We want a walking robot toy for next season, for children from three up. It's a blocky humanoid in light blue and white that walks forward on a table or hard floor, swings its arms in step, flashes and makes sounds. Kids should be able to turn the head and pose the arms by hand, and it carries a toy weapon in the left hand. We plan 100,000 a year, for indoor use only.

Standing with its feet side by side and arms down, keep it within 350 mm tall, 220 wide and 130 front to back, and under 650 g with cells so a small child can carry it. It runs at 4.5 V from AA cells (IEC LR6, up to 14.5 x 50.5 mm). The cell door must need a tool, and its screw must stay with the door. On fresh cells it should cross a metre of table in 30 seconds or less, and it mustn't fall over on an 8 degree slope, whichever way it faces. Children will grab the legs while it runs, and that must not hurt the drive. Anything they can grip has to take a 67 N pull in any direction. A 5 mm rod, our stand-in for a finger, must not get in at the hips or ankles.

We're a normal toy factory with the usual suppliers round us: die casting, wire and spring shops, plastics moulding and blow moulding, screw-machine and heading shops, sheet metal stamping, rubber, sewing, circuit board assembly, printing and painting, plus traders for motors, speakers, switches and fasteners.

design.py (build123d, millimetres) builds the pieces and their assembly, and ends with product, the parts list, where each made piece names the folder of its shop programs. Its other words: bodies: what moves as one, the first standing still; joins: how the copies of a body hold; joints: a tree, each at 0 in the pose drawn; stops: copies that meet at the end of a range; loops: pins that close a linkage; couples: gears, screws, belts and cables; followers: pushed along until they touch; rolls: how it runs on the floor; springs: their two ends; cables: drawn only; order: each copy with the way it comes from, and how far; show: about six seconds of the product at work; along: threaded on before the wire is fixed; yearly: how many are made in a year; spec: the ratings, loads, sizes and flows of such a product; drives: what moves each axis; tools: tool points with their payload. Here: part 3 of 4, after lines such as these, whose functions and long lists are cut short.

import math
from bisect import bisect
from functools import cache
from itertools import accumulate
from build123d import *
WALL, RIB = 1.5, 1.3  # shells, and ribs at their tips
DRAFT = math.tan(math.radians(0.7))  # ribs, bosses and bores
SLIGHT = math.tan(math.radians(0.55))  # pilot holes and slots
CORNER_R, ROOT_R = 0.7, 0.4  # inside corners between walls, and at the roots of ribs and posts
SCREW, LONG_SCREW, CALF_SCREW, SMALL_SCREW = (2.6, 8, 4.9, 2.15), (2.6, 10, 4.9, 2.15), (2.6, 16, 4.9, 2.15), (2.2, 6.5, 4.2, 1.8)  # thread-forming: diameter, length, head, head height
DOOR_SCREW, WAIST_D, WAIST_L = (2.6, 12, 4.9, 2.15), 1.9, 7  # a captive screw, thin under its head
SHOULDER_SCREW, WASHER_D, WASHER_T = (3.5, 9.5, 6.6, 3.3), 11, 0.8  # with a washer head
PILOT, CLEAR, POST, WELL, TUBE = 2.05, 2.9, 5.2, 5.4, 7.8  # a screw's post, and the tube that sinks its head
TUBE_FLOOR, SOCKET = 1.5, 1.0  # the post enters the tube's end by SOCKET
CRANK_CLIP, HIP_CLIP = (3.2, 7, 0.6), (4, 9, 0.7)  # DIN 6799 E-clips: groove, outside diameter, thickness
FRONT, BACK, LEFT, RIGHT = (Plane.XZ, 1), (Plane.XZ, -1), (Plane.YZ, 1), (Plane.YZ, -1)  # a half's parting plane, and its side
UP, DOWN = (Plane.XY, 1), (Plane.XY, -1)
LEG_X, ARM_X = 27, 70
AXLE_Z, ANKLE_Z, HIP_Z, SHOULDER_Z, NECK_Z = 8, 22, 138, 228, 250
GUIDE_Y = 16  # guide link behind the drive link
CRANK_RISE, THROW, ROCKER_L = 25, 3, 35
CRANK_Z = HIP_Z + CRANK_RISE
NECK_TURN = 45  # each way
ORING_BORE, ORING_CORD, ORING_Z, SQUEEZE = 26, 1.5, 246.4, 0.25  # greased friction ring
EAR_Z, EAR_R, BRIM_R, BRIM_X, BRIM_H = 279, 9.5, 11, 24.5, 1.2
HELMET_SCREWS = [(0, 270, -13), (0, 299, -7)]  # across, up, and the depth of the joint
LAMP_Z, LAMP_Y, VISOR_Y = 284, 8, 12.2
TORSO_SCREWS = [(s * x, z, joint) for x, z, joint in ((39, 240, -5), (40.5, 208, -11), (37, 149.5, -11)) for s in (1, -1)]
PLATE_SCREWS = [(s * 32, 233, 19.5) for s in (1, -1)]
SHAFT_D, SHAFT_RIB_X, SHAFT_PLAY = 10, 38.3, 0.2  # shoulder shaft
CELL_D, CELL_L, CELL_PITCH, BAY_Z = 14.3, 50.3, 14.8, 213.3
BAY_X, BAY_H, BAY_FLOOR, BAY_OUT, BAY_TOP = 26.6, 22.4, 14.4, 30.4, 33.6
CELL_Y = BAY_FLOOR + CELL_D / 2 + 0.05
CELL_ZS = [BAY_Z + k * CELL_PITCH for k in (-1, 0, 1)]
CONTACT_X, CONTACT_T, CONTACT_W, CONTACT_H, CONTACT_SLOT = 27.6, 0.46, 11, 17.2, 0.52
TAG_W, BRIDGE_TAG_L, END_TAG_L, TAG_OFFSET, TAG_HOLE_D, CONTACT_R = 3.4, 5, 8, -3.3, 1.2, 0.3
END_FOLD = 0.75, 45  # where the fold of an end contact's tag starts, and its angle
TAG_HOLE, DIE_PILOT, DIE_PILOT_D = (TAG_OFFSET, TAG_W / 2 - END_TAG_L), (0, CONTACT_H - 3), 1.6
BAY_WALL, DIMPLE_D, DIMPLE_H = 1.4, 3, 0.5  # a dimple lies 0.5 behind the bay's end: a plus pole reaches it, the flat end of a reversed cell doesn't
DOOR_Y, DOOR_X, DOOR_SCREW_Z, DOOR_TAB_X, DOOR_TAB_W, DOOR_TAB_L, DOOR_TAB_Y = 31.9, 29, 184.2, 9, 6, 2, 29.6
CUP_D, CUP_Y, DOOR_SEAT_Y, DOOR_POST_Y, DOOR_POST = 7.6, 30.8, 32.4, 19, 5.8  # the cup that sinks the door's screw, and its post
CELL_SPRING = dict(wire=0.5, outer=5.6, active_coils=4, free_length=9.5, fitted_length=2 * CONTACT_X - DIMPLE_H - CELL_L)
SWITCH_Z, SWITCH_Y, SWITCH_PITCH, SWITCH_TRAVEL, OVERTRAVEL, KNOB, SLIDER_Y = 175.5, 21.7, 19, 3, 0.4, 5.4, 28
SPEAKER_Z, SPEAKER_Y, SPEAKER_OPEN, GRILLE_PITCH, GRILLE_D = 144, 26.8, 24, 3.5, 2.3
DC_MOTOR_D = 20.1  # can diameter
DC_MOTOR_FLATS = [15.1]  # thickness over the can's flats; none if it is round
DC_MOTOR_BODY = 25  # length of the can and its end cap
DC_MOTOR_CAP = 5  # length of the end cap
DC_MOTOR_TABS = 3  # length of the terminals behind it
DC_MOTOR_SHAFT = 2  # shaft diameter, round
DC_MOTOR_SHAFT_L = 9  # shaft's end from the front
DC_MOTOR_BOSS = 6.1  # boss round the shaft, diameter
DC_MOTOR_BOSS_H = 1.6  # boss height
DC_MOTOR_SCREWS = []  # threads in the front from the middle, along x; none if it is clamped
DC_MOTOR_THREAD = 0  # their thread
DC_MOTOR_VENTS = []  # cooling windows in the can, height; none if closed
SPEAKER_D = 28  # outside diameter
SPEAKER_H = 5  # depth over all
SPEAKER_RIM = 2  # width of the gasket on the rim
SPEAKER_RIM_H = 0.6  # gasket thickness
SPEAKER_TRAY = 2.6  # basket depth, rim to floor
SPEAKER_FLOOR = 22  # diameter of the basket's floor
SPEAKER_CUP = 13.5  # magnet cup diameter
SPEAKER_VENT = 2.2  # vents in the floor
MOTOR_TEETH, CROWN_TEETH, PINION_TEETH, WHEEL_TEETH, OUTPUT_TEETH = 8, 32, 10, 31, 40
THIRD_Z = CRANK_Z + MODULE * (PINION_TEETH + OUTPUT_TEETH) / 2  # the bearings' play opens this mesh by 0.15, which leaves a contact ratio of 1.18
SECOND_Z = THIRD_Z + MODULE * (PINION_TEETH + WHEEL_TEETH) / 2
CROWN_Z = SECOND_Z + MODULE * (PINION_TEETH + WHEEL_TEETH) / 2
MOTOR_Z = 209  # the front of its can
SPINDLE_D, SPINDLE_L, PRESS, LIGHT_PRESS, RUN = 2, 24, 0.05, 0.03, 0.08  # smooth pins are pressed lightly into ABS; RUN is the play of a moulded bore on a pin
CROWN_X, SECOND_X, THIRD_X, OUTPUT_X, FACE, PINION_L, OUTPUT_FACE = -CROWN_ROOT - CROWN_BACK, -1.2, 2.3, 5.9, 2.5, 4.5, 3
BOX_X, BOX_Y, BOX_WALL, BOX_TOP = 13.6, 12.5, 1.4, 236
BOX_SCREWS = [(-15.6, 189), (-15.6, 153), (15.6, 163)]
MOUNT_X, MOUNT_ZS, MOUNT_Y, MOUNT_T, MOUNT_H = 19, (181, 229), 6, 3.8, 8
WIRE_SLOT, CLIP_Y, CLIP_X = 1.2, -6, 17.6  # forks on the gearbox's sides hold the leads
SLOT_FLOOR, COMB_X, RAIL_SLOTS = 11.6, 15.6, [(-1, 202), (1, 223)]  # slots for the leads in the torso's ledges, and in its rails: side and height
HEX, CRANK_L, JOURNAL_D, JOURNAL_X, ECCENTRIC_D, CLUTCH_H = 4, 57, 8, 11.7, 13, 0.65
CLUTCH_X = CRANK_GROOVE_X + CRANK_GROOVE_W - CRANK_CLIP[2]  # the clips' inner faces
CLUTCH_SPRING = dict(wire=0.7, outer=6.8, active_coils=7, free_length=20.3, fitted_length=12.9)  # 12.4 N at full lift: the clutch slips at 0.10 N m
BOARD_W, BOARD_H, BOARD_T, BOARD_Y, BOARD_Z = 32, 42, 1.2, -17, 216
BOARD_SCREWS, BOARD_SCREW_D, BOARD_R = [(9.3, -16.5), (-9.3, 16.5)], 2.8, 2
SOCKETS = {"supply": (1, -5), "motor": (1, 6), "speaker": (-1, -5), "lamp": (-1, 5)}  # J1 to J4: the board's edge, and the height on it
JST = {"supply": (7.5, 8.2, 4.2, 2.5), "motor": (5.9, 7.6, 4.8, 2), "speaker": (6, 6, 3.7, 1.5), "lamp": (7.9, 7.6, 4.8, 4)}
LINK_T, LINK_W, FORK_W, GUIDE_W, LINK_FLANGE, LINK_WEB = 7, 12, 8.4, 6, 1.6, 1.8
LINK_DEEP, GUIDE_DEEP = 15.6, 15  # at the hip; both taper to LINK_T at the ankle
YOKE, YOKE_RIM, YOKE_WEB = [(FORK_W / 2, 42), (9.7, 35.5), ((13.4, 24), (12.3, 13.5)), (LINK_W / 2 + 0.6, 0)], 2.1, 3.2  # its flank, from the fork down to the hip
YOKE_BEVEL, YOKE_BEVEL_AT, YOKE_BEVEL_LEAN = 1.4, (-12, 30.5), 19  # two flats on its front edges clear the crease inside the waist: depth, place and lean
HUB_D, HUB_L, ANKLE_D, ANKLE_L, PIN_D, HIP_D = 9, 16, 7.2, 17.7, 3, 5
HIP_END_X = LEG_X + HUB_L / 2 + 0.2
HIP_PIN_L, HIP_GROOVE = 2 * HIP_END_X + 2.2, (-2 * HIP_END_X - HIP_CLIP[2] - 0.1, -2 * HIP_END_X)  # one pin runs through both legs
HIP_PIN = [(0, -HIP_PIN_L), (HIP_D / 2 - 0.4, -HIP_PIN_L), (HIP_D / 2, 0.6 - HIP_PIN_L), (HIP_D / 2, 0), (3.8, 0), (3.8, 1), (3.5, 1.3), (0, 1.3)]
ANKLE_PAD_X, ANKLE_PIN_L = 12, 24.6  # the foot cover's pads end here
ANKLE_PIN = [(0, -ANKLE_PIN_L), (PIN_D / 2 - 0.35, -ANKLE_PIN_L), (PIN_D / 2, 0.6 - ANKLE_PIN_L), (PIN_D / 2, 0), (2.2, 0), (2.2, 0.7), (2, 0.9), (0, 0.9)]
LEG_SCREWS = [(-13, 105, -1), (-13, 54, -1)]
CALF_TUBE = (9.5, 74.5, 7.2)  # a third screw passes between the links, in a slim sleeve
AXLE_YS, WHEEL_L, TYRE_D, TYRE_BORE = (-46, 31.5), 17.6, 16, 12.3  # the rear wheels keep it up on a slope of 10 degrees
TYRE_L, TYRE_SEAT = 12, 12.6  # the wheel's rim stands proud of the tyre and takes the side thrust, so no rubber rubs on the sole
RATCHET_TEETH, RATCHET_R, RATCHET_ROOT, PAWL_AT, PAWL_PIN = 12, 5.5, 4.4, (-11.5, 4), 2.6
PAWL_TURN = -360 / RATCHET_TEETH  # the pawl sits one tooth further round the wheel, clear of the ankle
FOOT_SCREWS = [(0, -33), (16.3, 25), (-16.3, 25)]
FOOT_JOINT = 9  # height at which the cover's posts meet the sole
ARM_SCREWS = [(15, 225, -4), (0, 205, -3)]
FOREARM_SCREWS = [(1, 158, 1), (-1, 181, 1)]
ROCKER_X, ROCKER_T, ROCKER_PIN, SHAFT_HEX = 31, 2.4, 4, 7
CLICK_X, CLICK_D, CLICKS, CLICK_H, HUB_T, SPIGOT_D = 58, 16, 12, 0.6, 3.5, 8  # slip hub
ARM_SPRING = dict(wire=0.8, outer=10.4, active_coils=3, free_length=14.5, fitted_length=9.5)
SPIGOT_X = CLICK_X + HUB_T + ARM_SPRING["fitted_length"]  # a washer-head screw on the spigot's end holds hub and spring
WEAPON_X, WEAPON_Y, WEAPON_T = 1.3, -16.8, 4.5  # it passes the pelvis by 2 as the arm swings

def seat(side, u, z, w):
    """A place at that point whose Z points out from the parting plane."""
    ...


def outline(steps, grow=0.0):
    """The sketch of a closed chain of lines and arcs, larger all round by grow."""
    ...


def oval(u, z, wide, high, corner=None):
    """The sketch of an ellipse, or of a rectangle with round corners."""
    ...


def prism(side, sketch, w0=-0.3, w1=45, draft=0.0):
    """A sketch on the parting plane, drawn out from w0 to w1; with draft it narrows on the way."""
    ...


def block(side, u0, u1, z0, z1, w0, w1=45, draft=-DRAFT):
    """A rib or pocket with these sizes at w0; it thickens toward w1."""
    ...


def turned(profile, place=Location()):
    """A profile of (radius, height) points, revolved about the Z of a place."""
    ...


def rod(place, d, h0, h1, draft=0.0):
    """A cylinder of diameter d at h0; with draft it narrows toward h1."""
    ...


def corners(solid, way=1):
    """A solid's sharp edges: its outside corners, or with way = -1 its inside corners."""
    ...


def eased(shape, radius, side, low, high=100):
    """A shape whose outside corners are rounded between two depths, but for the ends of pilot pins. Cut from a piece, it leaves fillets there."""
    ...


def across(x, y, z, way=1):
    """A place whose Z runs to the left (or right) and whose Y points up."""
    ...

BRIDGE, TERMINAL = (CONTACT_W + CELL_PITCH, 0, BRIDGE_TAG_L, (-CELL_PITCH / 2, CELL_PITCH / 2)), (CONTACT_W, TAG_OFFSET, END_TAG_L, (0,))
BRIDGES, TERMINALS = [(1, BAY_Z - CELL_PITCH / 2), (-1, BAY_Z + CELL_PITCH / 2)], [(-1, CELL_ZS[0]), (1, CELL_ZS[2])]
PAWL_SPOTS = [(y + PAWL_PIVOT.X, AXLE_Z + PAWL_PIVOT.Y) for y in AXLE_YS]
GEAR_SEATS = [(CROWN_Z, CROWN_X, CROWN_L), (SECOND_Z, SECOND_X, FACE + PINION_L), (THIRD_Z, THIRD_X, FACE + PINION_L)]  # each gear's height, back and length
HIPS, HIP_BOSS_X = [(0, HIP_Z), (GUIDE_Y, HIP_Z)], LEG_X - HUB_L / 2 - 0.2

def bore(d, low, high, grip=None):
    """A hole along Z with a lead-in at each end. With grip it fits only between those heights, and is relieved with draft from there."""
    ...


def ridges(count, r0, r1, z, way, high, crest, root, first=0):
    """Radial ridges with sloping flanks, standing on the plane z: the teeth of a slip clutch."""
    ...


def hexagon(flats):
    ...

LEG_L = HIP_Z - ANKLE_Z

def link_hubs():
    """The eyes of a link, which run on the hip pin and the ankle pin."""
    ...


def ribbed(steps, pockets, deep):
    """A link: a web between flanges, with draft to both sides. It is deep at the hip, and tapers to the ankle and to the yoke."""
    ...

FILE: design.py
def make_drive_link():
    """A bar below the hip; above it an egg-shaped yoke for the eccentric, and a fork with a funnel for the arm rocker's pin."""
    rise, slot, gap, prong = SHOULDER_Z - ROCKER_L - HIP_Z, ECCENTRIC_D + 0.2, (ROCKER_PIN + 0.2) / 2, FORK_W / 2
    fork = [(0, rise - 2.6), (gap - 0.8, rise - 2.6), (gap, rise - 1.8), (gap, rise + 2), (prong, rise + 5.5), (prong + 0.8, rise + 5.5), (prong, rise)]
    bar = [(LINK_W / 2, -8), (LINK_W / 2, 5 - LEG_L), (2.6, -LEG_L), (0, -LEG_L - 1)]
    pockets = [oval(0, (z0 + z1) / 2, wide - 2 * LINK_FLANGE, z1 - z0, 1.5) for wide, z0, z1 in ((LINK_W, 5 - LEG_L, -72), (LINK_W, -70.4, -39), (LINK_W, -37.4, -5), (FORK_W, YOKE[0][1], rise - 4.5))]
    with BuildSketch() as way, Locations((0, CRANK_RISE)):
        SlotCenterToCenter(2 * THROW + 0.6, slot, rotation=90)
    with BuildSketch() as recess:
        add(outline([(0, YOKE[0][1] + 0.5), *YOKE, (0, 0)], -YOKE_RIM))
        with Locations((0, CRANK_RISE)):
            SlotCenterToCenter(2 * THROW + 0.6, slot + 2 * YOKE_RIM, rotation=90, mode=Mode.SUBTRACT)
        with Locations((0, 5.5)):
            Rectangle(30, 20, align=(Align.CENTER, Align.MAX), mode=Mode.SUBTRACT)
        fillet(recess.faces()[0].outer_wire().vertices(), 1)
    with BuildPart() as link:
        ribbed([*fork, *YOKE, *bar], Sketch(pockets), LINK_DEEP)
        for side in (UP, DOWN):
            add([prism(side, way.sketch, 0, LINK_DEEP, -SLIGHT), *eased(prism(side, recess.sketch, YOKE_WEB / 2, LINK_DEEP, -SLIGHT), ROOT_R, side, 0, YOKE_WEB)], mode=Mode.SUBTRACT)
        for s in (1, -1):  # the yoke's bevels, which run out along its flank
            with BuildSketch(Pos(*YOKE_BEVEL_AT) * Rot(0, 0, -YOKE_BEVEL_LEAN) * Plane.XZ.location), Locations((0, s * LINK_T / 2)):
                RegularPolygon(YOKE_BEVEL, 4)
            extrude(amount=12, both=True, mode=Mode.SUBTRACT)
        for y, z, _ in LEG_SCREWS:  # lugs that carry the leg covers
            with BuildSketch(Plane.XY.offset(-1)):
                Polygon((y, z - HIP_Z - 4.6), (0.5 - LINK_W / 2, z - HIP_Z - 7), (0.5 - LINK_W / 2, z - HIP_Z + 7), (y, z - HIP_Z + 4.6), align=None)
                with Locations((y, z - HIP_Z)):
                    Circle(4.8)
                    Circle(WELL / 2, mode=Mode.SUBTRACT)
            extrude(amount=2)
        fillet([edge for edge in corners(link.solid(), -1) if abs((edge @ 0.5).X + LINK_W / 2) < 0.1], CORNER_R)
        link_hubs()
    return link.part


def make_guide_link():
    with BuildPart() as link:
        ribbed([(-GUIDE_W / 2, 0), (GUIDE_W / 2, 0), (GUIDE_W / 2, -LEG_L), (-GUIDE_W / 2, -LEG_L)],
               Sketch([oval(0, -LEG_L / 2 + s * 27.1, GUIDE_W - 3, 52.6, 1.2) for s in (1, -1)]), GUIDE_DEEP)
        link_hubs()
    return link.part


def make_hip_pin():
    with BuildPart() as pin:
        add(turned(HIP_PIN))
        add(rod(Location(), HIP_D + 1, *HIP_GROOVE) - rod(Location(), HIP_CLIP[0], *HIP_GROOVE), mode=Mode.SUBTRACT)
    return pin.part


def pointed(d):
    """The profile of a pin with a chamfer at each end."""
    return [(0, 0), (0.4 * d, 0), (d / 2, 0.15 * d), (d / 2, SPINDLE_L - 0.15 * d), (0.4 * d, SPINDLE_L), (0, SPINDLE_L)]


def make_spindle():
    with BuildPart() as pin:  # knurled in the middle
        add(turned(pointed(SPINDLE_D)))
    return pin.part


def make_gear_pin():
    with BuildPart() as pin:  # smooth
        add(turned(pointed(SPINDLE_D)))
    return pin.part


def make_ankle_pin():
    with BuildPart() as pin:  # knurled under its head
        add(turned(ANKLE_PIN))
    return pin.part


def make_wheel():
    end, flange = WHEEL_L / 2, TYRE_SEAT - WHEEL_L / 2
    teeth = [(r * math.sin(a), r * math.cos(a)) for k in range(RATCHET_TEETH) for a in [(2 * k + 0.02) * math.pi / RATCHET_TEETH] for r in (RATCHET_R, RATCHET_ROOT)]
    with BuildPart() as wheel:
        add(turned([(0, -end), (2.3, -end), (2.45, flange - 0.3), (4.55, flange - 0.3), (4.7, -end), (TYRE_BORE / 2 - 0.45, -end), (TYRE_BORE / 2 - 0.05, 0.6 - end),
                    (TYRE_BORE / 2 + 0.09, flange), (7, flange), (7, flange + 1.4), (0, flange + 1.4)]))
        add(prism(UP, outline(teeth), flange + 1.4, end))
        add(bore(SPINDLE_D - PRESS, -end, end, (-2.9, 2.9)), mode=Mode.SUBTRACT)
    return wheel.part


def make_tyre():
    with BuildPart() as tyre:
        add(turned([(TYRE_BORE / 2 - 0.22, 0), (TYRE_D / 2 - 0.5, 0), (TYRE_D / 2, 0.5), (TYRE_D / 2, TYRE_L - 0.5), (TYRE_D / 2 - 0.5, TYRE_L), (TYRE_BORE / 2 - 0.08, TYRE_L)]))
    return tyre.part


def make_pawl():
    """About its pivot. Its weight lays the hook on the ratchet."""
    hook = [(u - PAWL_AT[0], v - PAWL_AT[1]) for u, v in ((-12.3, 5.2), (-4, 7.4), (1.7, 7.6), (1.25, 4.72), (0.4, 4.47), (0.4, 5.9), (-3.7, 5.7), (-10.8, 2.8))]
    end, blade = WHEEL_L / 2, TYRE_SEAT - WHEEL_L / 2 + 1.8
    with BuildPart() as pawl:
        add(turned([(0, -11.5), (PAWL_PIN / 2, -11.5), (PAWL_PIN / 2, -end), (1.75, -end), (1.95, blade), (1.95, end), (PAWL_PIN / 2, end), (PAWL_PIN / 2, 11.5), (0, 11.5)]))
        add(prism(UP, outline(hook), blade, end - 0.2))
    return pawl.part


# ================================================================ shoulders
HEX_END = SHAFT_RIB_X - 0.2  # the rocker's hub ends here, against the torso's rib


def make_arm_rocker():
    with BuildPart() as rocker:
        with BuildSketch():
            Circle(6)
            with Locations((0, -ROCKER_L)):
                Circle(3.6)
            Polygon((-5.98, -0.4), (-3.58, -ROCKER_L - 0.25), (3.58, -ROCKER_L - 0.25), (5.98, -0.4), align=None)
        extrude(amount=ROCKER_T)
        add(rod(Location(), 11.6, ROCKER_T, HEX_END - ROCKER_X, DRAFT))
        add(block(UP, -0.8, 0.8, -ROCKER_L + 2, -5, ROCKER_T + 2, ROCKER_T))
        add(turned([(0, 0), (ROCKER_PIN / 2, 0), (ROCKER_PIN / 2 - 0.07, -6), (ROCKER_PIN / 2 - 0.5, -6.5), (0, -6.5)], Pos(0, -ROCKER_L)))
        add(prism(UP, hexagon(SHAFT_HEX + 0.1), TUBE_FLOOR, 10, -DRAFT), mode=Mode.SUBTRACT)
        add(rod(Location(), CLEAR, -1, 2), mode=Mode.SUBTRACT)
    return rocker.part


def make_shoulder_shaft():
    """About the grooved face of its collar. One screw in each end holds the rocker and the spring."""
    start, step, end = ROCKER_X + TUBE_FLOOR - CLICK_X, HEX_END - CLICK_X, SPIGOT_X - CLICK_X
    with BuildPart() as shaft:
        add(turned([(0, step), (SHAFT_D / 2 - 0.5, step), (SHAFT_D / 2 + (step + 2.3) * SLIGHT, step + 0.3), (SHAFT_D / 2, -2), (CLICK_D / 2, -2), (CLICK_D / 2, 0), (SPIGOT_D / 2, 0),
                    (SPIGOT_D / 2 - 0.14, end - 0.4), (SPIGOT_D / 2 - 0.5, end), (0, end)]))
        add(prism(UP, hexagon(SHAFT_HEX), start, step, -DRAFT))
        add(ridges(CLICKS, 4.8, CLICK_D / 2 + 1, 0, -1, CLICK_H + 0.1, 0.35, 2.1, 180 / CLICKS), mode=Mode.SUBTRACT)
        add([turned([(0, end), (1.8, end), (1.5, end - 0.3), (1.5 - (end - step - 3) * SLIGHT, step + 3), (0, step + 3)]), bore(PILOT, start, step + 4)], mode=Mode.SUBTRACT)
    return shaft.part


def make_slip_hub():
    with BuildPart() as hub:
        add(prism(UP, oval(0, 0, CLICK_D, CLICK_D + 0.2, 3), 0, HUB_T, DRAFT))
        add(ridges(4, 5.1, CLICK_D / 2 - 0.3, 0, -1, CLICK_H, 0.5, 2.0, 45))
        add(bore(SPIGOT_D + 0.2, 0, HUB_T), mode=Mode.SUBTRACT)
    return hub.part


# ================================================================ springs and contacts
def coil(sizes):
    with BuildPart() as spring:
        with BuildSketch():
            Circle(sizes["outer"] / 2)
            Circle(sizes["outer"] / 2 - sizes["wire"], mode=Mode.SUBTRACT)
        extrude(amount=sizes["fitted_length"])
    return spring.part


def make_clutch_spring():
    return coil(CLUTCH_SPRING)


def make_shoulder_spring():
    return coil(ARM_SPRING)


def make_cell_spring():
    return coil(CELL_SPRING)


CONTACT_Y = BAY_FLOOR + 0.05  # the contacts' lower edge


def contact_points(wide, tag, long):
    """A contact's blank: its lower edge on y = 0, with corners cut as lead-ins, and a tag that passes through the bay's floor."""
    before, after = ([(s * (wide / 2 - 1), 0)] if s * tag + TAG_W / 2 < wide / 2 - 1.5 else [] for s in (-1, 1))
    return [*before, (tag - TAG_W / 2, 0), (tag - TAG_W / 2, -long), (tag + TAG_W / 2, -long), (tag + TAG_W / 2, 0), *after,
            (wide / 2, 1), (wide / 2, CONTACT_H), (-wide / 2, CONTACT_H), (-wide / 2, 1)]


def contact(wide, tag, long, dimples, holes=()):
    """A contact as stamped. A dimple meets a plus pole, or centres a spring."""
    with BuildPart() as plate:
        with BuildSketch():
            fillet(Polygon(*contact_points(wide, tag, long), align=None).vertices(), CONTACT_R)
            with Locations(DIE_PILOT):
                Circle(DIE_PILOT_D / 2, mode=Mode.SUBTRACT)
            for hole in holes:
                add(oval(*hole, TAG_HOLE_D, TAG_HOLE_D), mode=Mode.SUBTRACT)
        extrude(amount=CONTACT_T)
        for u in dimples:
            for z, mode in ((CONTACT_T, Mode.ADD), (0, Mode.SUBTRACT)):
                add(rod(Pos(u, CELL_Y - CONTACT_Y), DIMPLE_D + 2 * DIMPLE_H, z, z + DIMPLE_H, 1), mode=mode)
    return plate.part


def fold(start, angle):
    """The move of a tag that is folded toward the cells, from start below its contact's edge."""
    axis = Pos(0, -start, CONTACT_T + CONTACT_R)
    return axis * Rot(-angle, 0, 0) * axis.inverse() * Pos(0, math.radians(angle) * (CONTACT_R + CONTACT_T / 2))


def folded(blank, start, angle):
    """A contact as fitted: its tag is folded under the bay's floor, and keeps it in its slot."""
    plate = blank.split(Plane.XZ.offset(start), Keep.BOTTOM)
    with BuildPart() as fitted:
        add(plate)
        revolve(plate.faces().sort_by(Axis.Y)[0], Axis((0, -start, CONTACT_T + CONTACT_R), (-1, 0, 0)), angle)
        add(blank.split(Plane.XZ.offset(start + math.radians(angle) * (CONTACT_R + CONTACT_T / 2)), Keep.TOP).moved(fold(start, angle)))
    return fitted.part


def make_bridge_contact():
    return folded(contact(*BRIDGE), BAY_WALL + 0.1 - CONTACT_R, 90)


def make_end_contact():
    """Its lead is soldered through the tag's end, well off the floor."""
    return folded(contact(*TERMINAL, [TAG_HOLE]), *END_FOLD)


# ================================================================ bought parts
def screw(d, long, head, high):
    with BuildPart() as part:
        add(turned([(0, -long), (0.1 * d, -long), (d / 2, 0.8 * d - long), (d / 2, 0), (head / 2, 0), (head / 2, 0.58 * high), (head / 3, high), (0, high)]))
        with Locations((0, 0, high)):
            Box(head * 0.55, d * 0.22, high, mode=Mode.SUBTRACT)
            Box(d * 0.22, head * 0.55, high, mode=Mode.SUBTRACT)
    return part.part


def make_screw():
    return screw(*SCREW)


def make_long_screw():
    return screw(*LONG_SCREW)


def make_calf_screw():
    return screw(*CALF_SCREW)


def make_door_screw():
    with BuildPart() as captive:
        add(screw(*DOOR_SCREW))
        add(turned([(WAIST_D / 2, 0), (DOOR_SCREW[0], 0), (DOOR_SCREW[0], -WAIST_L), (WAIST_D / 2, -WAIST_L)]), mode=Mode.SUBTRACT)
    return captive.part


def make_shoulder_screw():
    with BuildPart() as washer_head:
        add(screw(*SHOULDER_SCREW))
        Cylinder(WASHER_D / 2, WASHER_T, align=(Align.CENTER, Align.CENTER, Align.MIN))
    return washer_head.part


def make_switch_screw():
    return screw(*SMALL_SCREW)


def e_clip(groove, outer, thickness):
    """It opens toward +x."""
    with BuildPart() as clip:
        with BuildSketch():
            Circle(outer / 2)
            Circle(groove / 2, mode=Mode.SUBTRACT)
            Rectangle(outer, 0.88 * groove, align=(Align.MIN, Align.CENTER), mode=Mode.SUBTRACT)
        extrude(amount=thickness)
    return clip.part


def make_crank_clip():
    return e_clip(*CRANK_CLIP)


def make_hip_clip():
    return e_clip(*HIP_CLIP)


def dc_motor_helper(width, top, length):
    with BuildSketch(Plane.XY.offset(top)) as outline:
        Circle(width / 2)
        for flats in DC_MOTOR_FLATS:
            Rectangle(width + 1, flats + width - DC_MOTOR_D, mode=Mode.INTERSECT)
    return extrude(outline.sketch, -length)

def make_dc_motor_motor():
    top = Align.CENTER, Align.CENTER, Align.MAX
    with BuildPart() as motor:
        add(dc_motor_helper(DC_MOTOR_D, 0, DC_MOTOR_BODY - DC_MOTOR_CAP))
        fillet(motor.faces().sort_by(Axis.Z)[-1].edges(), 0.9)  # the can is drawn from sheet
        add(dc_motor_helper(DC_MOTOR_D - 1, DC_MOTOR_CAP - DC_MOTOR_BODY, DC_MOTOR_CAP))  # plastic end cap
        Cylinder(DC_MOTOR_BOSS / 2, DC_MOTOR_BOSS_H, align=(Align.CENTER, Align.CENTER, Align.MIN))
        Cylinder(DC_MOTOR_SHAFT / 2 + 0.02, 2 * DC_MOTOR_BOSS_H + 2, mode=Mode.SUBTRACT)
        with Locations((0, 0, -DC_MOTOR_BODY)):
            Cylinder(DC_MOTOR_BOSS / 2, DC_MOTOR_TABS / 2, align=top)  # rear bearing
        with Locations((-DC_MOTOR_D * 0.33, 0, -DC_MOTOR_BODY), (DC_MOTOR_D * 0.33, 0, -DC_MOTOR_BODY)):
            Box(0.4, DC_MOTOR_D * 0.1, DC_MOTOR_TABS, align=top)  # terminals
        for x in DC_MOTOR_SCREWS:
            with Locations((x, 0, 0)):
                Cylinder(DC_MOTOR_THREAD / 2, 6, mode=Mode.SUBTRACT)
        for high in DC_MOTOR_VENTS:
            with Locations((0, DC_MOTOR_D / 2, -high), (0, -DC_MOTOR_D / 2, -high)):
                Box(DC_MOTOR_D * 0.35, 4, high, mode=Mode.SUBTRACT)
    return motor.part


def make_dc_motor_shaft():
    with BuildPart() as shaft:
        with Locations((0, 0, -DC_MOTOR_BOSS_H - 0.9)):
            Cylinder(DC_MOTOR_SHAFT / 2, DC_MOTOR_SHAFT_L + DC_MOTOR_BOSS_H + 0.9, align=(Align.CENTER, Align.CENTER, Align.MIN))
        chamfer(shaft.edges().group_by(Axis.Z)[-1], 0.2)
    return shaft.part


def make_cell():
    with BuildPart() as cell:
        Cylinder(CELL_D / 2, CELL_L - 1.2, align=(Align.CENTER, Align.CENTER, Align.MIN))
        chamfer(cell.edges().filter_by(GeomType.CIRCLE), 0.45)
        Cylinder(2.55, CELL_L, align=(Align.CENTER, Align.CENTER, Align.MIN))
    return cell.part


def make_speaker_basket():
    a, b, g = SPEAKER_D / 2 - SPEAKER_RIM - 0.8, SPEAKER_FLOOR / 2, -SPEAKER_RIM_H
    with BuildPart() as basket:
        with BuildSketch(Plane.XZ):  # 0.5 mm sheet, pressed to a tray with a flat rim
            with BuildLine():
                Polyline((0, -SPEAKER_TRAY), (b, -SPEAKER_TRAY), (a, g), (SPEAKER_D / 2, g), (SPEAKER_D / 2, g - 0.5), (a + 0.5, g - 0.5), (b + 0.4, -SPEAKER_TRAY - 0.5), (0, -SPEAKER_TRAY - 0.5), close=True)
            make_face()
        revolve(axis=Axis.Z)
        with PolarLocations((SPEAKER_CUP + SPEAKER_FLOOR) / 4, 6):
            Cylinder(SPEAKER_VENT / 2, 100, mode=Mode.SUBTRACT)
        with Locations((0, 0, -SPEAKER_H)):
            Cylinder(SPEAKER_CUP / 2, SPEAKER_H - SPEAKER_TRAY, align=(Align.CENTER, Align.CENTER, Align.MIN))  # the magnet in its cup
        fillet(basket.edges().group_by(Axis.Z)[0], 0.5)
    return basket.part


def make_speaker_cone():
    a, g, c = SPEAKER_D / 2 - SPEAKER_RIM, -SPEAKER_RIM_H, SPEAKER_CUP * 0.36
    roll, low = 0.07 * SPEAKER_D, -SPEAKER_TRAY + 0.6
    with BuildPart() as cone:
        with BuildSketch(Plane.XZ):  # rim, roll, cone and dome: one curve drawn twice, 0.25 mm apart
            with BuildLine():
                for up in (0, 0.25):
                    Line((a - 0.02, g + up), (a - 0.8, g + up))
                    ThreePointArc((a - 0.8, g + up), (a - 0.8 - roll / 2, g + up + 0.1 * roll), (a - 0.8 - roll, g + up))
                    Line((a - 0.8 - roll, g + up), (c, low + up))
                    ThreePointArc((c, low + up), (c / 2, low + up + 0.19 * c), (0, low + up + 0.25 * c))
                Line((a - 0.02, g), (a - 0.02, g + 0.25))
                Line((0, low + 0.25 * c), (0, low + 0.25 * c + 0.25))
            make_face()
        revolve(axis=Axis.Z)
    return cone.part


def make_speaker_gasket():
    with BuildPart() as gasket:
        Cylinder(SPEAKER_D / 2, SPEAKER_RIM_H, align=(Align.CENTER, Align.CENTER, Align.MAX))
        Cylinder(SPEAKER_D / 2 - SPEAKER_RIM, SPEAKER_RIM_H, align=(Align.CENTER, Align.CENTER, Align.MAX), mode=Mode.SUBTRACT)
    return gasket.part


def make_speaker_terminals():
    wide = (SPEAKER_FLOOR - SPEAKER_CUP) / 2 - 0.6
    with BuildPart() as terminals:
        with Locations((0, -(SPEAKER_FLOOR + SPEAKER_CUP) / 4, -SPEAKER_TRAY - 0.5)):
            Box(SPEAKER_CUP * 0.38, wide, 0.6, align=(Align.CENTER, Align.CENTER, Align.MAX))
        with Locations((-SPEAKER_CUP * 0.1, -(SPEAKER_FLOOR + SPEAKER_CUP) / 4, -SPEAKER_TRAY - 1.1), (SPEAKER_CUP * 0.1, -(SPEAKER_FLOOR + SPEAKER_CUP) / 4, -SPEAKER_TRAY - 1.1)):
            Cylinder(min(wide, SPEAKER_CUP * 0.2) * 0.4, 0.2, align=(Align.CENTER, Align.CENTER, Align.MAX))  # solder
    return terminals.part


def make_switch():
    """Its ears' face on z = 0, the lever upward."""
    with BuildPart() as switch:
        with BuildSketch():
            RectangleRounded(SWITCH_PITCH + 4.6, 7, 1)
            with Locations((SWITCH_PITCH / 2, 0), (-SWITCH_PITCH / 2, 0)):
                Circle(1.2, mode=Mode.SUBTRACT)
        extrude(amount=-0.5)
        add(block(UP, -6.5, 6.5, -3.5, 3.5, 0, -5, 0))
        add([block(UP, x - 0.8, x + 0.8, -0.2, 0.2, -5, -7.5, 0) for x in (-4, 0, 4)])
        add(block(UP, -1.5 - SWITCH_TRAVEL / 2, 1.5 + SWITCH_TRAVEL / 2, -1.6, 1.6, -2, 1, 0), mode=Mode.SUBTRACT)
    return switch.part


def make_switch_lever():
    with BuildPart() as lever:
        add(block(UP, -1.5, 1.5, -1.5, 1.5, -1.95, 6, 0))
    return lever.part


def make_lamp():
    with BuildPart() as lamp:
        Cylinder(2.5, 8.6, align=(Align.CENTER, Align.CENTER, Align.MIN))
        fillet(lamp.edges().group_by(Axis.Z)[-1], 2.35)
        Cylinder(2.9, 1, align=(Align.CENTER, Align.CENTER, Align.MIN))
        add(block(UP, -1.5, 1.5, -0.25, 0.25, 0, -4, 0))
    return lamp.part


def make_neck_ring():
    with BuildPart() as ring:
        Torus((ORING_BORE + ORING_CORD) / 2, ORING_CORD / 2)
    return ring.part


def socket(wide, deep, high, _):
    """A JST side-entry socket on the board's top: its mouth on x = 0, opening toward +x, with a keyway in its roof."""
    with BuildPart() as housing:
        add(block(UP, -deep, 0, -wide / 2, wide / 2, 0, high, 0))
        add([block(UP, 3 - deep, 0, 0.55 - wide / 2, wide / 2 - 0.55, 0.6, high - 0.7, 0), block(UP, 3 - deep, 0, -0.8, 0.8, high - 0.8, high + 0.2, 0)], mode=Mode.SUBTRACT)
    return housing.part


def plug(wide, deep, high, _):
    """The plug for that socket, as it sits in it."""
    with BuildPart() as housing:
        add([block(UP, 3 - deep, 0, 0.53 - wide / 2, wide / 2 - 0.53, 0.62, high - 0.72, 0), block(UP, 3.4 - deep, 0, -0.75, 0.75, high - 0.8, high - 0.1, 0),
             block(UP, 0, 2, 0.05 - wide / 2, wide / 2 - 0.05, 0.4, high - 0.1, 0)])
    return housing.part


def make_socket_j1():
    return socket(*JST["supply"])


def make_socket_j2():
    return socket(*JST["motor"])


def make_socket_j3():
    return socket(*JST["speaker"])


def make_socket_j4():
    return socket(*JST["lamp"])


def make_plug_j1():
    return plug(*JST["supply"])


def make_plug_j2():
    return plug(*JST["motor"])


def make_plug_j3():
    return plug(*JST["speaker"])


def make_plug_j4():
    return plug(*JST["lamp"])


# ================================================================ assembly
SIDES = {"left": 1, "right": -1}


def heads(side, screws, x=0, lift=0):
    """The places of screws that lie in their tubes."""
    return [Pos(x, 0, 0) * seat(side, u, z, joint + lift + TUBE_FLOOR) for u, z, joint in screws]


def upright(end, z):
    """A place in that end of the bay whose Y points to the back and whose Z points at the cells."""
    return Plane((end * (CONTACT_X + CONTACT_T), CONTACT_Y, z), (0, 0, end), (-end, 0, 0)).location


if __name__ == "__main__":
    p = {name[5:]: make() for name, make in list(globals().items()) if name.startswith("make_") and make.__module__ == __name__}
    board = Pos(0, BOARD_Y, BOARD_Z) * Plane.XZ.location
    sockets = [board * Pos(s * BOARD_W / 2, v, BOARD_T) * Rot(0, 0, 90 - 90 * s) for s, v in SOCKETS.values()]
    switch, speaker = seat(BACK, 0, SWITCH_Z, SWITCH_Y), seat(BACK, 0, SPEAKER_Z, SPEAKER_Y)
    motor = Pos(0, 0, MOTOR_Z) * Rot(0, 0, 90) * Rot(180, 0, 0)
    axles = [(s * LEG_X, y) for s in SIDES.values() for y in AXLE_YS]
    poles = list(zip(CELL_ZS, (-1, 1, -1)))  # each cell's height, and the side of its plus pole
    assembly = Compound(children=[
        Pos() * p["torso_back"],  # Torso back-1
        Pos() * p["torso_front"],  # Torso front-1
        Pos() * p["chest_plate"],  # Chest plate-1
        Pos() * p["chest_lens"],  # Chest lens-1
        *[at * p["screw"] for at in heads(BACK, TORSO_SCREWS)],  # Torso screw
        *[seat(BACK, u, z, TUBE_FLOOR - w) * p["screw"] for u, z, w in PLATE_SCREWS],  # Chest screw
        Pos() * p["battery_door"],  # Battery door-1
        seat(BACK, 0, DOOR_SCREW_Z, DOOR_SEAT_Y) * p["door_screw"],  # Door screw-1
        *[across(s * (CONTACT_X - DIMPLE_H - CELL_L), CELL_Y, z, s) * p["cell"] for z, s in poles],  # Cell
        *[across(-s * CONTACT_X, CELL_Y, z, s) * p["cell_spring"] for z, s in poles],  # Cell spring
        *[upright(*at) * p["bridge_contact"] for at in BRIDGES],  # Bridge contact
        *[upright(*at) * p["end_contact"] for at in TERMINALS],  # End contact
        switch * p["switch"],  # Switch-1
        switch * Pos(-SWITCH_TRAVEL / 2, 0) * p["switch_lever"],  # Switch lever-1
        seat(BACK, -SWITCH_TRAVEL / 2, SWITCH_Z, SLIDER_Y) * p["switch_slider"],  # Switch slider-1
        *[seat(FRONT, s * SWITCH_PITCH / 2, SWITCH_Z, 0.5 - SWITCH_Y) * p["switch_screw"] for s in (1, -1)],  # Switch screw
        speaker * p["speaker_basket"],  # Speaker basket-1
        speaker * p["speaker_cone"],  # Speaker cone-1
        speaker * p["speaker_gasket"],  # Speaker gasket-1
        speaker * p["speaker_terminals"],  # Speaker terminals-1
        Pos() * p["helmet_front"],  # Helmet front-1
        Pos() * p["helmet_back"],  # Helmet back-1
        Pos() * p["visor"],  # Visor-1
        *[across(s * BRIM_X, 0, EAR_Z, s) * p["ear_cap"] for s in SIDES.values()],  # Ear cap
        seat(FRONT, 0, LAMP_Z, -LAMP_Y - 1) * p["lamp"],  # Head lamp-1
        Pos(0, 0, ORING_Z) * p["neck_ring"],  # Neck ring-1
        *[at * p["screw"] for at in heads(BACK, HELMET_SCREWS)],  # Helmet screw
        Pos() * p["gearbox_left"],  # Gearbox left-1
        Pos() * p["gearbox_right"],  # Gearbox right-1
        *[seat(RIGHT, y, z, SOCKET + TUBE_FLOOR) * p["screw"] for y, z in BOX_SCREWS],  # Gearbox screw
        *[seat(FRONT, s * MOUNT_X, z, MOUNT_T - MOUNT_Y) * p["long_screw"] for z in MOUNT_ZS for s in (1, -1)],  # Mounting screw
        motor * p["dc_motor_motor"],  # Motor-1
        motor * p["dc_motor_shaft"],  # Motor shaft-1
        Pos(0, 0, MOTOR_Z - DC_MOTOR_SHAFT_L + 0.3) * p["motor_pinion"],  # Motor pinion-1
        across(CROWN_X, 0, CROWN_Z) * p["crown_gear"],  # Crown gear-1
        *[across(x, 0, z) * p["compound_gear"] for z, x, _ in GEAR_SEATS[1:]],  # Compound gear
        *[across(-SPINDLE_L / 2, 0, z) * p["gear_pin"] for z, _, _ in GEAR_SEATS],  # Gear pin
        across(OUTPUT_X, 0, CRANK_Z) * p["output_gear"],  # Output gear-1
        across(OUTPUT_X + OUTPUT_FACE, 0, CRANK_Z) * p["clutch_disc"],  # Clutch disc-1
        across(-CLUTCH_X, 0, CRANK_Z) * p["clutch_spring"],  # Clutch spring-1
        across(0, 0, CRANK_Z) * p["crankshaft"],  # Crankshaft-1
        *[across(s * JOURNAL_X, 0, CRANK_Z, s) * Rot(0, 0, 90 - 90 * s) * p["eccentric"] for s in SIDES.values()],  # Eccentric
        *[across(s * CLUTCH_X, 0, CRANK_Z, s) * Rot(0, 0, -90) * p["crank_clip"] for s in SIDES.values()],  # Crank clip
        board * p["board"],  # Board-1
        *[board * Pos(u, v, BOARD_T) * p["screw"] for u, v in BOARD_SCREWS],  # Board screw
        sockets[0] * p["socket_j1"],  # Socket J1-1
        sockets[1] * p["socket_j2"],  # Socket J2-1
        sockets[2] * p["socket_j3"],  # Socket J3-1
        sockets[3] * p["socket_j4"],  # Socket J4-1
        sockets[0] * p["plug_j1"],  # Plug J1-1
        sockets[1] * p["plug_j2"],  # Plug J2-1
        sockets[2] * p["plug_j3"],  # Plug J3-1
        sockets[3] * p["plug_j4"],  # Plug J4-1
        *[across(s * LEG_X, 0, HIP_Z) * p["drive_link"] for s in SIDES.values()],  # Drive link
        *[across(s * LEG_X, GUIDE_Y, HIP_Z) * p["guide_link"] for s in SIDES.values()],  # Guide link
        *[across(HIP_END_X, y, z) * p["hip_pin"] for y, z in HIPS],  # Hip pin
        *[across(-HIP_END_X, y, z, -1) * Rot(0, 0, -90) * p["hip_clip"] for y, z in HIPS],  # Hip clip
        *[across(s * LEG_X + ANKLE_PAD_X, y, ANKLE_Z) * p["ankle_pin"] for s in SIDES.values() for y, _ in HIPS],  # Ankle pin
        Pos(LEG_X, 0, 0) * p["left_leg_outer"],  # Left leg outer-1
        Pos(LEG_X, 0, 0) * p["left_leg_inner"],  # Left leg inner-1
        Pos(-LEG_X, 0, 0) * p["right_leg_outer"],  # Right leg outer-1
        Pos(-LEG_X, 0, 0) * p["right_leg_inner"],  # Right leg inner-1
        *[at * p["screw"] for at in heads(RIGHT, LEG_SCREWS, LEG_X, 3) + heads(LEFT, LEG_SCREWS, -LEG_X, 3)],  # Leg screw
        *[at * p["calf_screw"] for at in heads(RIGHT, [CALF_TUBE], LEG_X) + heads(LEFT, [CALF_TUBE], -LEG_X)],  # Calf screw
        *[Pos(s * LEG_X, 0, 0) * p["sole"] for s in SIDES.values()],  # Sole
        *[Pos(s * LEG_X, 0, 0) * p["foot_cover"] for s in SIDES.values()],  # Foot cover
        *[seat(DOWN, s * LEG_X + x, y, TUBE_FLOOR - FOOT_JOINT) * p["screw"] for s in SIDES.values() for x, y in FOOT_SCREWS],  # Foot screw
        *[across(x, y, AXLE_Z) * p["wheel"] for x, y in axles],  # Wheel
        *[across(x - SPINDLE_L / 2, y, AXLE_Z) * p["spindle"] for x, y in axles],  # Spindle
        *[across(x - WHEEL_L / 2 + TYRE_SEAT - TYRE_L, y, AXLE_Z) * p["tyre"] for x, y in axles],  # Tyre
        *[across(x, y, AXLE_Z) * Rot(0, 0, PAWL_TURN) * Pos(*PAWL_AT) * p["pawl"] for x, y in axles],  # Pawl
        *[across(s * ROCKER_X, 0, SHOULDER_Z, s) * p["arm_rocker"] for s in SIDES.values()],  # Arm rocker
        *[across(s * ROCKER_X, 0, SHOULDER_Z, -s) * p["screw"] for s in SIDES.values()],  # Rocker screw
        *[across(s * CLICK_X, 0, SHOULDER_Z, s) * p["shoulder_shaft"] for s in SIDES.values()],  # Shoulder shaft
        *[across(s * CLICK_X, 0, SHOULDER_Z, s) * p["slip_hub"] for s in SIDES.values()],  # Slip hub
        *[across(s * (CLICK_X + HUB_T), 0, SHOULDER_Z, s) * p["shoulder_spring"] for s in SIDES.values()],  # Shoulder spring
        *[across(s * SPIGOT_X, 0, SHOULDER_Z, s) * p["shoulder_screw"] for s in SIDES.values()],  # Shoulder screw
        Pos(ARM_X, 0, 0) * p["left_arm_front"],  # Left arm front-1
        Pos(ARM_X, 0, 0) * p["left_arm_back"],  # Left arm back-1
        Pos(-ARM_X, 0, 0) * p["right_arm_front"],  # Right arm front-1
        Pos(-ARM_X, 0, 0) * p["right_arm_back"],  # Right arm back-1
        *[at * p["screw"] for s in SIDES.values() for at in heads(BACK, [(s * u, z, joint) for u, z, joint in ARM_SCREWS], s * ARM_X)],  # Arm screw
        *[Pos(s * ARM_X, 0, 0) * p["forearm_shell"] for s in SIDES.values()],  # Forearm shell
        *[Pos(s * ARM_X, 0, 0) * p["forearm_cover"] for s in SIDES.values()],  # Forearm cover
        *[at * p["screw"] for s in SIDES.values() for at in heads(LEFT, FOREARM_SCREWS, s * ARM_X)],  # Forearm screw
        Pos(ARM_X, 0, 0) * p["left_hand"],  # Left hand-1
        Pos(-ARM_X, 0, 0) * p["right_hand"],  # Right hand-1
        Pos(ARM_X + WEAPON_X, 0, 0) * p["weapon"],  # Weapon-1
    ])


# ================================================================ product
BLUE, WHITE, GREY, NATURAL = "#55b4d2 plastic", "#f1f3e6 plastic", "dark grey plastic", "white plastic"
MOTOR_UNIT, SPEAKER_UNIT = "small brushed DC motor 130, 6 V, 12500 rpm", "small loudspeaker 28 x 5, 8 ohm, 0.5 W"
SWITCH_UNIT = "slide switch SPDT with screw ears 19 mm apart, 3 mm travel, 30 V 1 A"
X, Y, Z, FORE, FALL = [1, 0, 0], [0, 1, 0], [0, 0, 1], [0, -1, 0], [0, 0, -1]


def made(material, finish, *names, **more):
    return {name: {"folder": name.lower().replace(" ", "_"), "material": material, "finish": finish, **more} for name in names}


def special_screw(name, d, pitch, start, end, grams):
    return {"bought": name, "material": "steel", "finish": "zinc steel", "grams": grams, "threads": [{"male": True, "d": d, "pitch": -pitch, "from": [0, 0, -start], "to": [0, 0, -end]}]}


def connector(name, grams):
    return {"bought": name, "material": "PA6", "finish": "white plastic", "grams": grams}


def copies(name, *numbers):
    return [f"{name}-{n}" for n in numbers]


def times(axis, way):
    return [way * v for v in axis]


def hinge(name, on, moves, at, axis=X, **more):
    return {"name": name, "type": "hinge", "on": on, "moves": moves, "at": at, "axis": axis, **more}


def put(what, way=None, travel=0):
    return {"put": [what] if isinstance(what, str) else what, **({"from": way, "travel": travel} if way else {})}


def group(name, *steps):
    return {"group": name, "steps": list(steps)}


pieces = {
    **made("ABS", BLUE, "Torso back", "Torso front", "Battery door", "Helmet front", "Helmet back", "Left leg outer", "Left leg inner", "Right leg outer", "Right leg inner", "Sole",
           "Left arm front", "Left arm back", "Right arm front", "Right arm back", "Forearm shell", "Forearm cover", "Left hand", "Right hand", "Weapon"),
    **made("ABS", WHITE, "Ear cap", "Foot cover", "Switch slider"),
    **made("ABS", WHITE, "Chest plate", set=True),
    **made("PC", "#4a0f1a plastic", "Chest lens"),
    **made("PC", "#241418 plastic", "Visor"),
    **made("ABS", GREY, "Gearbox left", "Gearbox right", "Drive link", "Guide link"),
    **made("acetal (POM)", NATURAL, "Motor pinion", "Crown gear", "Compound gear", "Output gear", "Eccentric", "Wheel", "Pawl", "Arm rocker", "Shoulder shaft", "Slip hub"),
    **made("PA6", NATURAL, "Clutch disc"),  # nylon on acetal slips evenly
    **made("TPE", "black rubber", "Tyre"),
    **made("free-cutting steel 11SMnPb30", "zinc steel", "Crankshaft"),
    **made("cold-heading steel C10C", "zinc steel", "Hip pin", "Ankle pin", "Gear pin", "Spindle"),  # spindles carry the wheels
    **made("spring steel", "steel", "Clutch spring", "Shoulder spring"),
    **made("spring steel", "nickel", "Cell spring"),
    **made("steel DC01", "nickel", "End contact", "Bridge contact", set=True),  # the plates lie against the bay's ends; only the coils spring
    **made("FR4", "green", "Board"),
    **{f"{name} screw": {"bought": "TAPPING 2.6x8"} for name in ("Torso", "Chest", "Helmet", "Gearbox", "Board", "Leg", "Foot", "Rocker", "Arm", "Forearm")},
    "Switch screw": {"bought": "TAPPING 2.2x6.5"},
    "Mounting screw": {"bought": "TAPPING 2.6x10"},
    "Calf screw": {"bought": "TAPPING 2.6x16"},
    "Door screw": special_screw("captive thread-forming screw 2.6 x 12, waist 1.9 x 7", DOOR_SCREW[0], 0.9, WAIST_L, DOOR_SCREW[1], 0.5),
    "Shoulder screw": special_screw("washer-head thread-forming screw PWA 3.5 x 9.5, washer 11", SHOULDER_SCREW[0], 1.3, 0, SHOULDER_SCREW[1], 1.6),
    "Crank clip": {"bought": "DIN6799 3.2"},
    "Hip clip": {"bought": "DIN6799 4"},
    "Cell": {"bought": "CELL AA", "grams": 23},  # alkaline
    "Head lamp": {"bought": "LED 5", "finish": "red"},
    "Neck ring": {"bought": "ORING 26x1.5"},
    "Motor": {"bought": MOTOR_UNIT, "material": "steel", "finish": "zinc steel", "grams": 16.6},
    "Motor shaft": {"bought": MOTOR_UNIT, "material": "steel", "finish": "steel", "grams": 0.27},
    "Speaker basket": {"bought": SPEAKER_UNIT, "material": "zinc steel", "finish": "zinc steel", "grams": 5.2},
    "Speaker cone": {"bought": SPEAKER_UNIT, "material": "paper or polyester film", "finish": "black", "grams": 0.16, "flexible": True},
    "Speaker gasket": {"bought": SPEAKER_UNIT, "material": "grey board", "finish": "grey", "grams": 0.08},
    "Speaker terminals": {"bought": SPEAKER_UNIT, "material": "epoxy board with solder pads", "finish": "green", "grams": 0.03},
    "Switch": {"bought": SWITCH_UNIT, "material": "zinc steel", "finish": "zinc steel", "grams": 1.4},
    "Switch lever": {"bought": SWITCH_UNIT, "material": "pom", "finish": "black plastic", "grams": 0.1},
    "Socket J1": connector("JST S2B-EH socket, 2 poles, 3 A", 0.2),
    "Socket J2": connector("JST S2B-PH-K socket, 2 poles, 2 A", 0.15),
    "Socket J3": connector("JST S2B-ZR-SM4A socket, 2 poles, 1 A", 0.12),
    "Socket J4": connector("JST S3B-PH-K socket, 3 poles, 2 A", 0.2),
    "Plug J1": connector("JST EHR-2 plug with crimped contacts, 3 A", 0.15),
    "Plug J2": connector("JST PHR-2 plug with crimped contacts, 2 A", 0.12),
    "Plug J3": connector("JST ZHR-2 plug with crimped contacts, 1 A", 0.07),
    "Plug J4": connector("JST PHR-3 plug with crimped contacts, 2 A", 0.15),  # its middle pole stays empty
}

SWING = round(math.degrees(math.asin(THROW / CRANK_RISE)), 1)
GEARS = [("third gear", "crank", THIRD_Z, -OUTPUT_TEETH / PINION_TEETH, "Compound gear-2", "Output gear-1"),
         ("second gear", "third gear", SECOND_Z, -WHEEL_TEETH / PINION_TEETH, "Compound gear-1", "Compound gear-2"),
         ("crown gear", "second gear", CROWN_Z, -WHEEL_TEETH / PINION_TEETH, "Crown gear-1", "Compound gear-1")]

groups = {"torso": ["Torso back-1", "Torso front-1"],
          "crank": ["Crankshaft-1", "Clutch disc-1", "Clutch spring-1", *copies("Eccentric", 1, 2), *copies("Crank clip", 1, 2)], "output gear": ["Output gear-1"],
          **{name: [gear] for name, *_, gear, _ in GEARS},
          "rotor": ["Motor shaft-1", "Motor pinion-1"],
          "head": ["Helmet back-1", "Helmet front-1", "Visor-1", "Head lamp-1", "Neck ring-1", *copies("Ear cap", 1, 2), *copies("Helmet screw", 1, 2)],
          "slider": ["Switch lever-1", "Switch slider-1"]}
joins = [["Motor pinion-1", "Motor shaft-1", "press"], *([pin, "Gearbox right-1", "press"] for pin in copies("Gear pin", 1, 2, 3)),
         *([eccentric, "Crankshaft-1", "press"] for eccentric in copies("Eccentric", 1, 2)),  # the hexagon carries the torque
         ["Chest plate-1", "Torso front-1", "stake"],
         ["Head lamp-1", "Helmet back-1", "glue"], ["Weapon-1", "Left hand-1", "glue"], ["Speaker gasket-1", "Torso back-1", "glue"], ["Chest lens-1", "Torso front-1", "glue"],
         *([plate, "Torso back-1", "stake"] for plate in copies("Bridge contact", 1, 2) + copies("End contact", 1, 2)),
         *([spring, plate, "solder"] for spring, plate in zip(copies("Cell spring", 1, 2, 3), ("Bridge contact-1", "Bridge contact-2", "End contact-2"))),
         *([f"Socket J{n}-1", "Board-1", "solder"] for n in range(1, 5)),
         *([f"Plug J{n}-1", f"Socket J{n}-1", "press"] for n in range(1, 5))]  # the plugs hold by their friction lock and pull out by hand
joints = [hinge("crank", "torso", "crank", [0, 0, CRANK_Z]), *(hinge(name, "torso", name, [0, 0, z]) for name, _, z, *_ in GEARS), hinge("rotor", "torso", "rotor", [0, 0, MOTOR_Z], Z),
          {"name": "clutch", "type": "slide", "on": "crank", "moves": "output gear", "at": [OUTPUT_X, 0, CRANK_Z], "axis": times(X, -1), "range": [0, CLUTCH_H]},
          hinge("neck", "torso", "head", [0, 0, NECK_Z], Z, range=[-NECK_TURN, NECK_TURN], holds_by=["Neck ring-1", "Torso back-1"]),
          {"name": "switch", "type": "slide", "on": "torso", "moves": "slider", "at": [0, SWITCH_Y, SWITCH_Z], "axis": X, "range": [0, SWITCH_TRAVEL], "holds_by": ["Switch lever-1", "Switch-1"]}]
followers = [{"joint": "clutch", "between": ["Output gear-1", "Clutch disc-1"], "toward": -1}]
springs = [{"copy": "Clutch spring-1", "from": ["crank", [-CLUTCH_X, 0, CRANK_Z]], "to": ["output gear", [CLUTCH_SPRING["fitted_length"] - CLUTCH_X, 0, CRANK_Z]]}]
loops, wheels, limbs = [], [], []

for n, (side, s) in enumerate(SIDES.items(), 1):
    name, x, pair, outward, inward = side.capitalize(), s * LEG_X, (2 * n - 1, 2 * n), times(X, s), times(X, -s)
    drive_pin, guide_pin = copies("Ankle pin", *pair)
    foot_screws, leg_screws = copies("Foot screw", *range(3 * n - 2, 3 * n + 1)), [*copies("Leg screw", *pair), f"Calf screw-{n}"]
    groups |= {f"{side} leg": [f"Drive link-{n}", f"{name} leg outer-1", f"{name} leg inner-1", *leg_screws],
               f"{side} guide": [f"Guide link-{n}"],
               f"{side} foot": [f"Sole-{n}", f"Foot cover-{n}", drive_pin, guide_pin, *foot_screws],
               f"{side} rocker": [f"Arm rocker-{n}", f"Shoulder shaft-{n}", f"Rocker screw-{n}", f"Shoulder screw-{n}", f"Shoulder spring-{n}"],
               f"{side} arm": [f"{name} arm back-1", f"{name} arm front-1", f"Forearm shell-{n}", f"Forearm cover-{n}", f"{name} hand-1",
                               *copies("Arm screw", *pair), *copies("Forearm screw", *pair), *["Weapon-1"] * (s > 0)],
               f"{side} hub": [f"Slip hub-{n}"]}
    joins += [[pin, f"Foot cover-{n}", "press"] for pin in (drive_pin, guide_pin)]
    joints += [hinge(f"{side} hip", "torso", f"{side} leg", [x, 0, HIP_Z], range=[-SWING, SWING]),
               hinge(f"{side} guide", "torso", f"{side} guide", [x, GUIDE_Y, HIP_Z], range=[-SWING, SWING]),
               hinge(f"{side} ankle", f"{side} leg", f"{side} foot", [x, 0, ANKLE_Z], range=[-SWING, SWING]),
               hinge(f"{side} arm swing", "torso", f"{side} rocker", [s * SHAFT_RIB_X, 0, SHOULDER_Z], range=[-11.1, 11.1]),
               hinge(f"{side} shoulder", f"{side} rocker", f"{side} arm", [s * CLICK_X, 0, SHOULDER_Z], holds_by=[f"Slip hub-{n}", f"Shoulder shaft-{n}"]),
               {"name": f"{side} click", "type": "slide", "on": f"{side} arm", "moves": f"{side} hub", "at": [s * CLICK_X, 0, SHOULDER_Z], "axis": outward, "range": [0, CLICK_H]}]
    loops += [{"between": [f"{side} leg", "crank"], "type": "slot", "along": Z, "at": [x, 0, CRANK_Z + s * THROW], "axis": X},
              {"between": [f"{side} guide", f"{side} foot"], "at": [x, GUIDE_Y, ANKLE_Z], "axis": X},
              {"between": [f"{side} leg", f"{side} rocker"], "type": "slot", "along": Z, "at": [x, 0, SHOULDER_Z - ROCKER_L], "axis": X}]
    followers.append({"joint": f"{side} click", "between": [f"Slip hub-{n}", f"Shoulder shaft-{n}"], "toward": -1})
    springs.append({"copy": f"Shoulder spring-{n}", "from": [f"{side} hub", [s * (CLICK_X + HUB_T), 0, SHOULDER_Z]], "to": [f"{side} rocker", [s * SPIGOT_X, 0, SHOULDER_Z]]})
    for k, end, y, (pawl_y, pawl_z) in zip(pair, ("front", "rear"), AXLE_YS, PAWL_SPOTS):
        wheel, pawl, axle = f"{side} {end} wheel", f"{side} {end} pawl", f"Spindle-{k}"
        groups |= {wheel: [f"Wheel-{k}", f"Tyre-{k}", axle], pawl: [f"Pawl-{k}"]}
        joins += [[axle, f"Wheel-{k}", "press"], [f"Tyre-{k}", f"Wheel-{k}", "press"]]
        # The pawl's range is its lift over a tooth. Upside down it falls further, against the foot cover
        joints += [hinge(wheel, f"{side} foot", wheel, [x, y, AXLE_Z]), hinge(pawl, f"{side} foot", pawl, [x, pawl_y, pawl_z], range=[0, 7])]
        followers.append({"joint": pawl, "between": [f"Pawl-{k}", f"Wheel-{k}"], "toward": -1})
        wheels.append([wheel, f"Tyre-{k}"])
        limbs.append(group(wheel, put(f"Wheel-{k}"), put(f"Tyre-{k}", times(X, -1), 16), put(axle, X, 26)))
    # Each link is pinned to the foot cover in turn; then the cover lies upside down and takes pawls, wheels and sole
    limbs += [group(f"{side} leg", put(f"Foot cover-{n}"), put(f"Guide link-{n}", Z, 22), put(guide_pin, X, 40), put(f"Drive link-{n}", Z, 20), put(drive_pin, X, 40),
                    put(copies("Pawl", *pair), FALL, 20), *(put(f"@{side} {end} wheel", FALL, 20) for end in ("front", "rear")), put(f"Sole-{n}", FALL, 30), put(foot_screws, FALL, 20),
                    put(f"{name} leg outer-1", outward, 35), put(f"{name} leg inner-1", inward, 35), put(leg_screws, inward, 35)),
              group(f"{side} forearm", put(f"Forearm shell-{n}"), put(f"{name} hand-1", X, 15), put(f"Forearm cover-{n}", X, 20), put(copies("Forearm screw", *pair), X, 25)),
              group(f"{side} shoulder", put(f"Shoulder shaft-{n}"), put(f"Slip hub-{n}", outward, 20), put(f"Shoulder spring-{n}", outward, 20), put(f"Shoulder screw-{n}", outward, 14),
                    put(f"Arm rocker-{n}", inward, 12), put(f"Rocker screw-{n}", inward, 12)),
              group(f"{side} arm", put(f"{name} arm back-1"), put(f"@{side} forearm", FORE, 25), put(f"@{side} shoulder", FORE, 25), put(f"{name} arm front-1", FORE, 30),
                    put(copies("Arm screw", *pair), Y, 30))]

order = [*limbs,
         group("clutch", put("Crankshaft-1"), put("Crank clip-1", Z, 8), *(put(part, times(X, -1), 45) for part in ("Clutch disc-1", "Output gear-1", "Clutch spring-1")), put("Crank clip-2", Z, 8)),
         group("motor", put(["Motor-1", "Motor shaft-1"]), put("Motor pinion-1", FALL, 8)),
         group("board", put("Board-1"), put([f"Socket J{n}-1" for n in range(1, 5)], FORE, 8)),
         # A jig holds the two eccentrics half a turn apart, with their throws upright, so the forks stand in the middle when the chassis goes in
         group("chassis", put("Gearbox right-1"), put(copies("Gear pin", 1, 2, 3), X, 26), put("Crown gear-1", X, 30), put("@motor", X, 25), put("Compound gear-1", X, 30), put("Compound gear-2", X, 30),
               put("Eccentric-2", times(X, -1), 20), put("@clutch", X, 45), put("Gearbox left-1", X, 35), put(copies("Gearbox screw", 1, 2, 3), times(X, -1), 25), put("Eccentric-1", X, 24),
               put("@board", FORE, 10), put(copies("Board screw", 1, 2), FORE, 12),
               *(put(f"@{side} leg", times(X, s), 40) for side, s in SIDES.items()), put(copies("Hip pin", 1, 2), X, 76), put(copies("Hip clip", 1, 2), Z, 8)),
         group("face", put("Helmet front-1"), put("Visor-1", Y, 45)),
         group("head", put("Helmet back-1"), put("Head lamp-1", FORE, 30), put(copies("Ear cap", 1, 2), FORE, 25), put("@face", FORE, 35), put(copies("Helmet screw", 1, 2), Y, 50),
               {"put": ["Neck ring-1"], "in_place": "opened"}),  # the ring is stretched over the flange
         group("front", put("Torso front-1"), put("Chest plate-1", FORE, 35), put("Chest lens-1", Y, 50), put(copies("Chest screw", 1, 2), Y, 40)),
         put("Torso back-1"), put([*copies("Bridge contact", 1, 2), *copies("End contact", 1, 2)], Y, 28),
         *({"put": [spring], "path": [[way, 0, 0], [0, 20, 0]]} for spring, way in zip(copies("Cell spring", 1, 2, 3), (-2, 2, -2))),
         put("Switch slider-1", FORE, 40), put(["Switch-1", "Switch lever-1"], FORE, 35), put(copies("Switch screw", 1, 2), FORE, 35),
         put([f"Speaker {part}-1" for part in ("basket", "cone", "gasket", "terminals")], FORE, 35),
         put("@left arm", FORE, 35), put("@right arm", FORE, 35), {"put": ["@chassis"], "path": [[0, 0, -9], [0, -60, 0]]}, put(copies("Mounting screw", 1, 2, 3, 4), FORE, 40),
         put("@head", FORE, 40), put(["Plug J1-1", "Plug J2-1"], X, 6.5), put(["Plug J3-1", "Plug J4-1"], times(X, -1), 6), put("@front", FORE, 70), put(copies("Torso screw", *range(1, 7)), Y, 50),
         put(copies("Cell", 1, 2, 3), Y, 22),
         {"put": ["Battery door-1"], "turn": {"at": [0, DOOR_TAB_Y + 0.1, BAY_Z + BAY_H + 0.2], "axis": X, "angle": 8}, "path": [[0, 0, -2.1], [0, 10, 0]]}, put("Door screw-1", Y, 16), put("Weapon-1", FORE, 16)]


def lane(s, pin):
    """The x of a lead that runs along the gearbox's side."""
    return s * (BOX_X + 1.5 + 0.6 * pin)


def at_plug(name, pin):
    """A lead's last points: through its fork on the gearbox, round the board's edge and into a plug."""
    (s, v), (*_, high, apart) = SOCKETS[name], JST[name]
    y, z = BOARD_Y - BOARD_T - high / 2, BOARD_Z + v
    return [*(((lane(s, pin), CLIP_Y + past, z), FORE) for past in (1.6, -1.6)),
            ((s * (BOARD_W / 2 + 6.5 + 0.6 * pin), y + 4, z + pin * apart / 2), FORE), ((s * (BOARD_W / 2 + 2), y, z + pin * apart / 2), times(X, -s))]


def down_side(s, pin):
    """From the gearbox's top down its side, ahead of the upper ear."""
    return [((s * 10.5, -0.2, BOX_TOP + 2.7 + 0.6 * pin), times(X, s)), *(((lane(s, pin), -0.2, z), FALL) for z in (BOX_TOP - 2.5, BOX_TOP - 10.5))]


def at_tag(end, z):
    """A lead's first point, in the hole of an end contact's tag."""
    return tuple(round(v, 2) for v in (upright(end, z) * fold(*END_FOLD) * Pos(*TAG_HOLE, CONTACT_T / 2)).position)


def lead(colour, *points):
    """A lead of 26 AWG; points inside the helmet turn with the head."""
    return {"d": 1.1, "finish": f"{colour} plastic", "through": [["head" if at[2] > NECK_Z - 1 else "torso", list(at), list(way)] for at, way in points]}


PIN_Y, MOTOR_TOP, MOTOR_TAG = SWITCH_Y - 6.4, MOTOR_Z + DC_MOTOR_BODY + 2.7, 0.33 * DC_MOTOR_D
SLOT_Y, LEDGE_Z = SLOT_FLOOR - 0.8, MOUNT_ZS[0] + MOUNT_H / 2 + WALL / 2
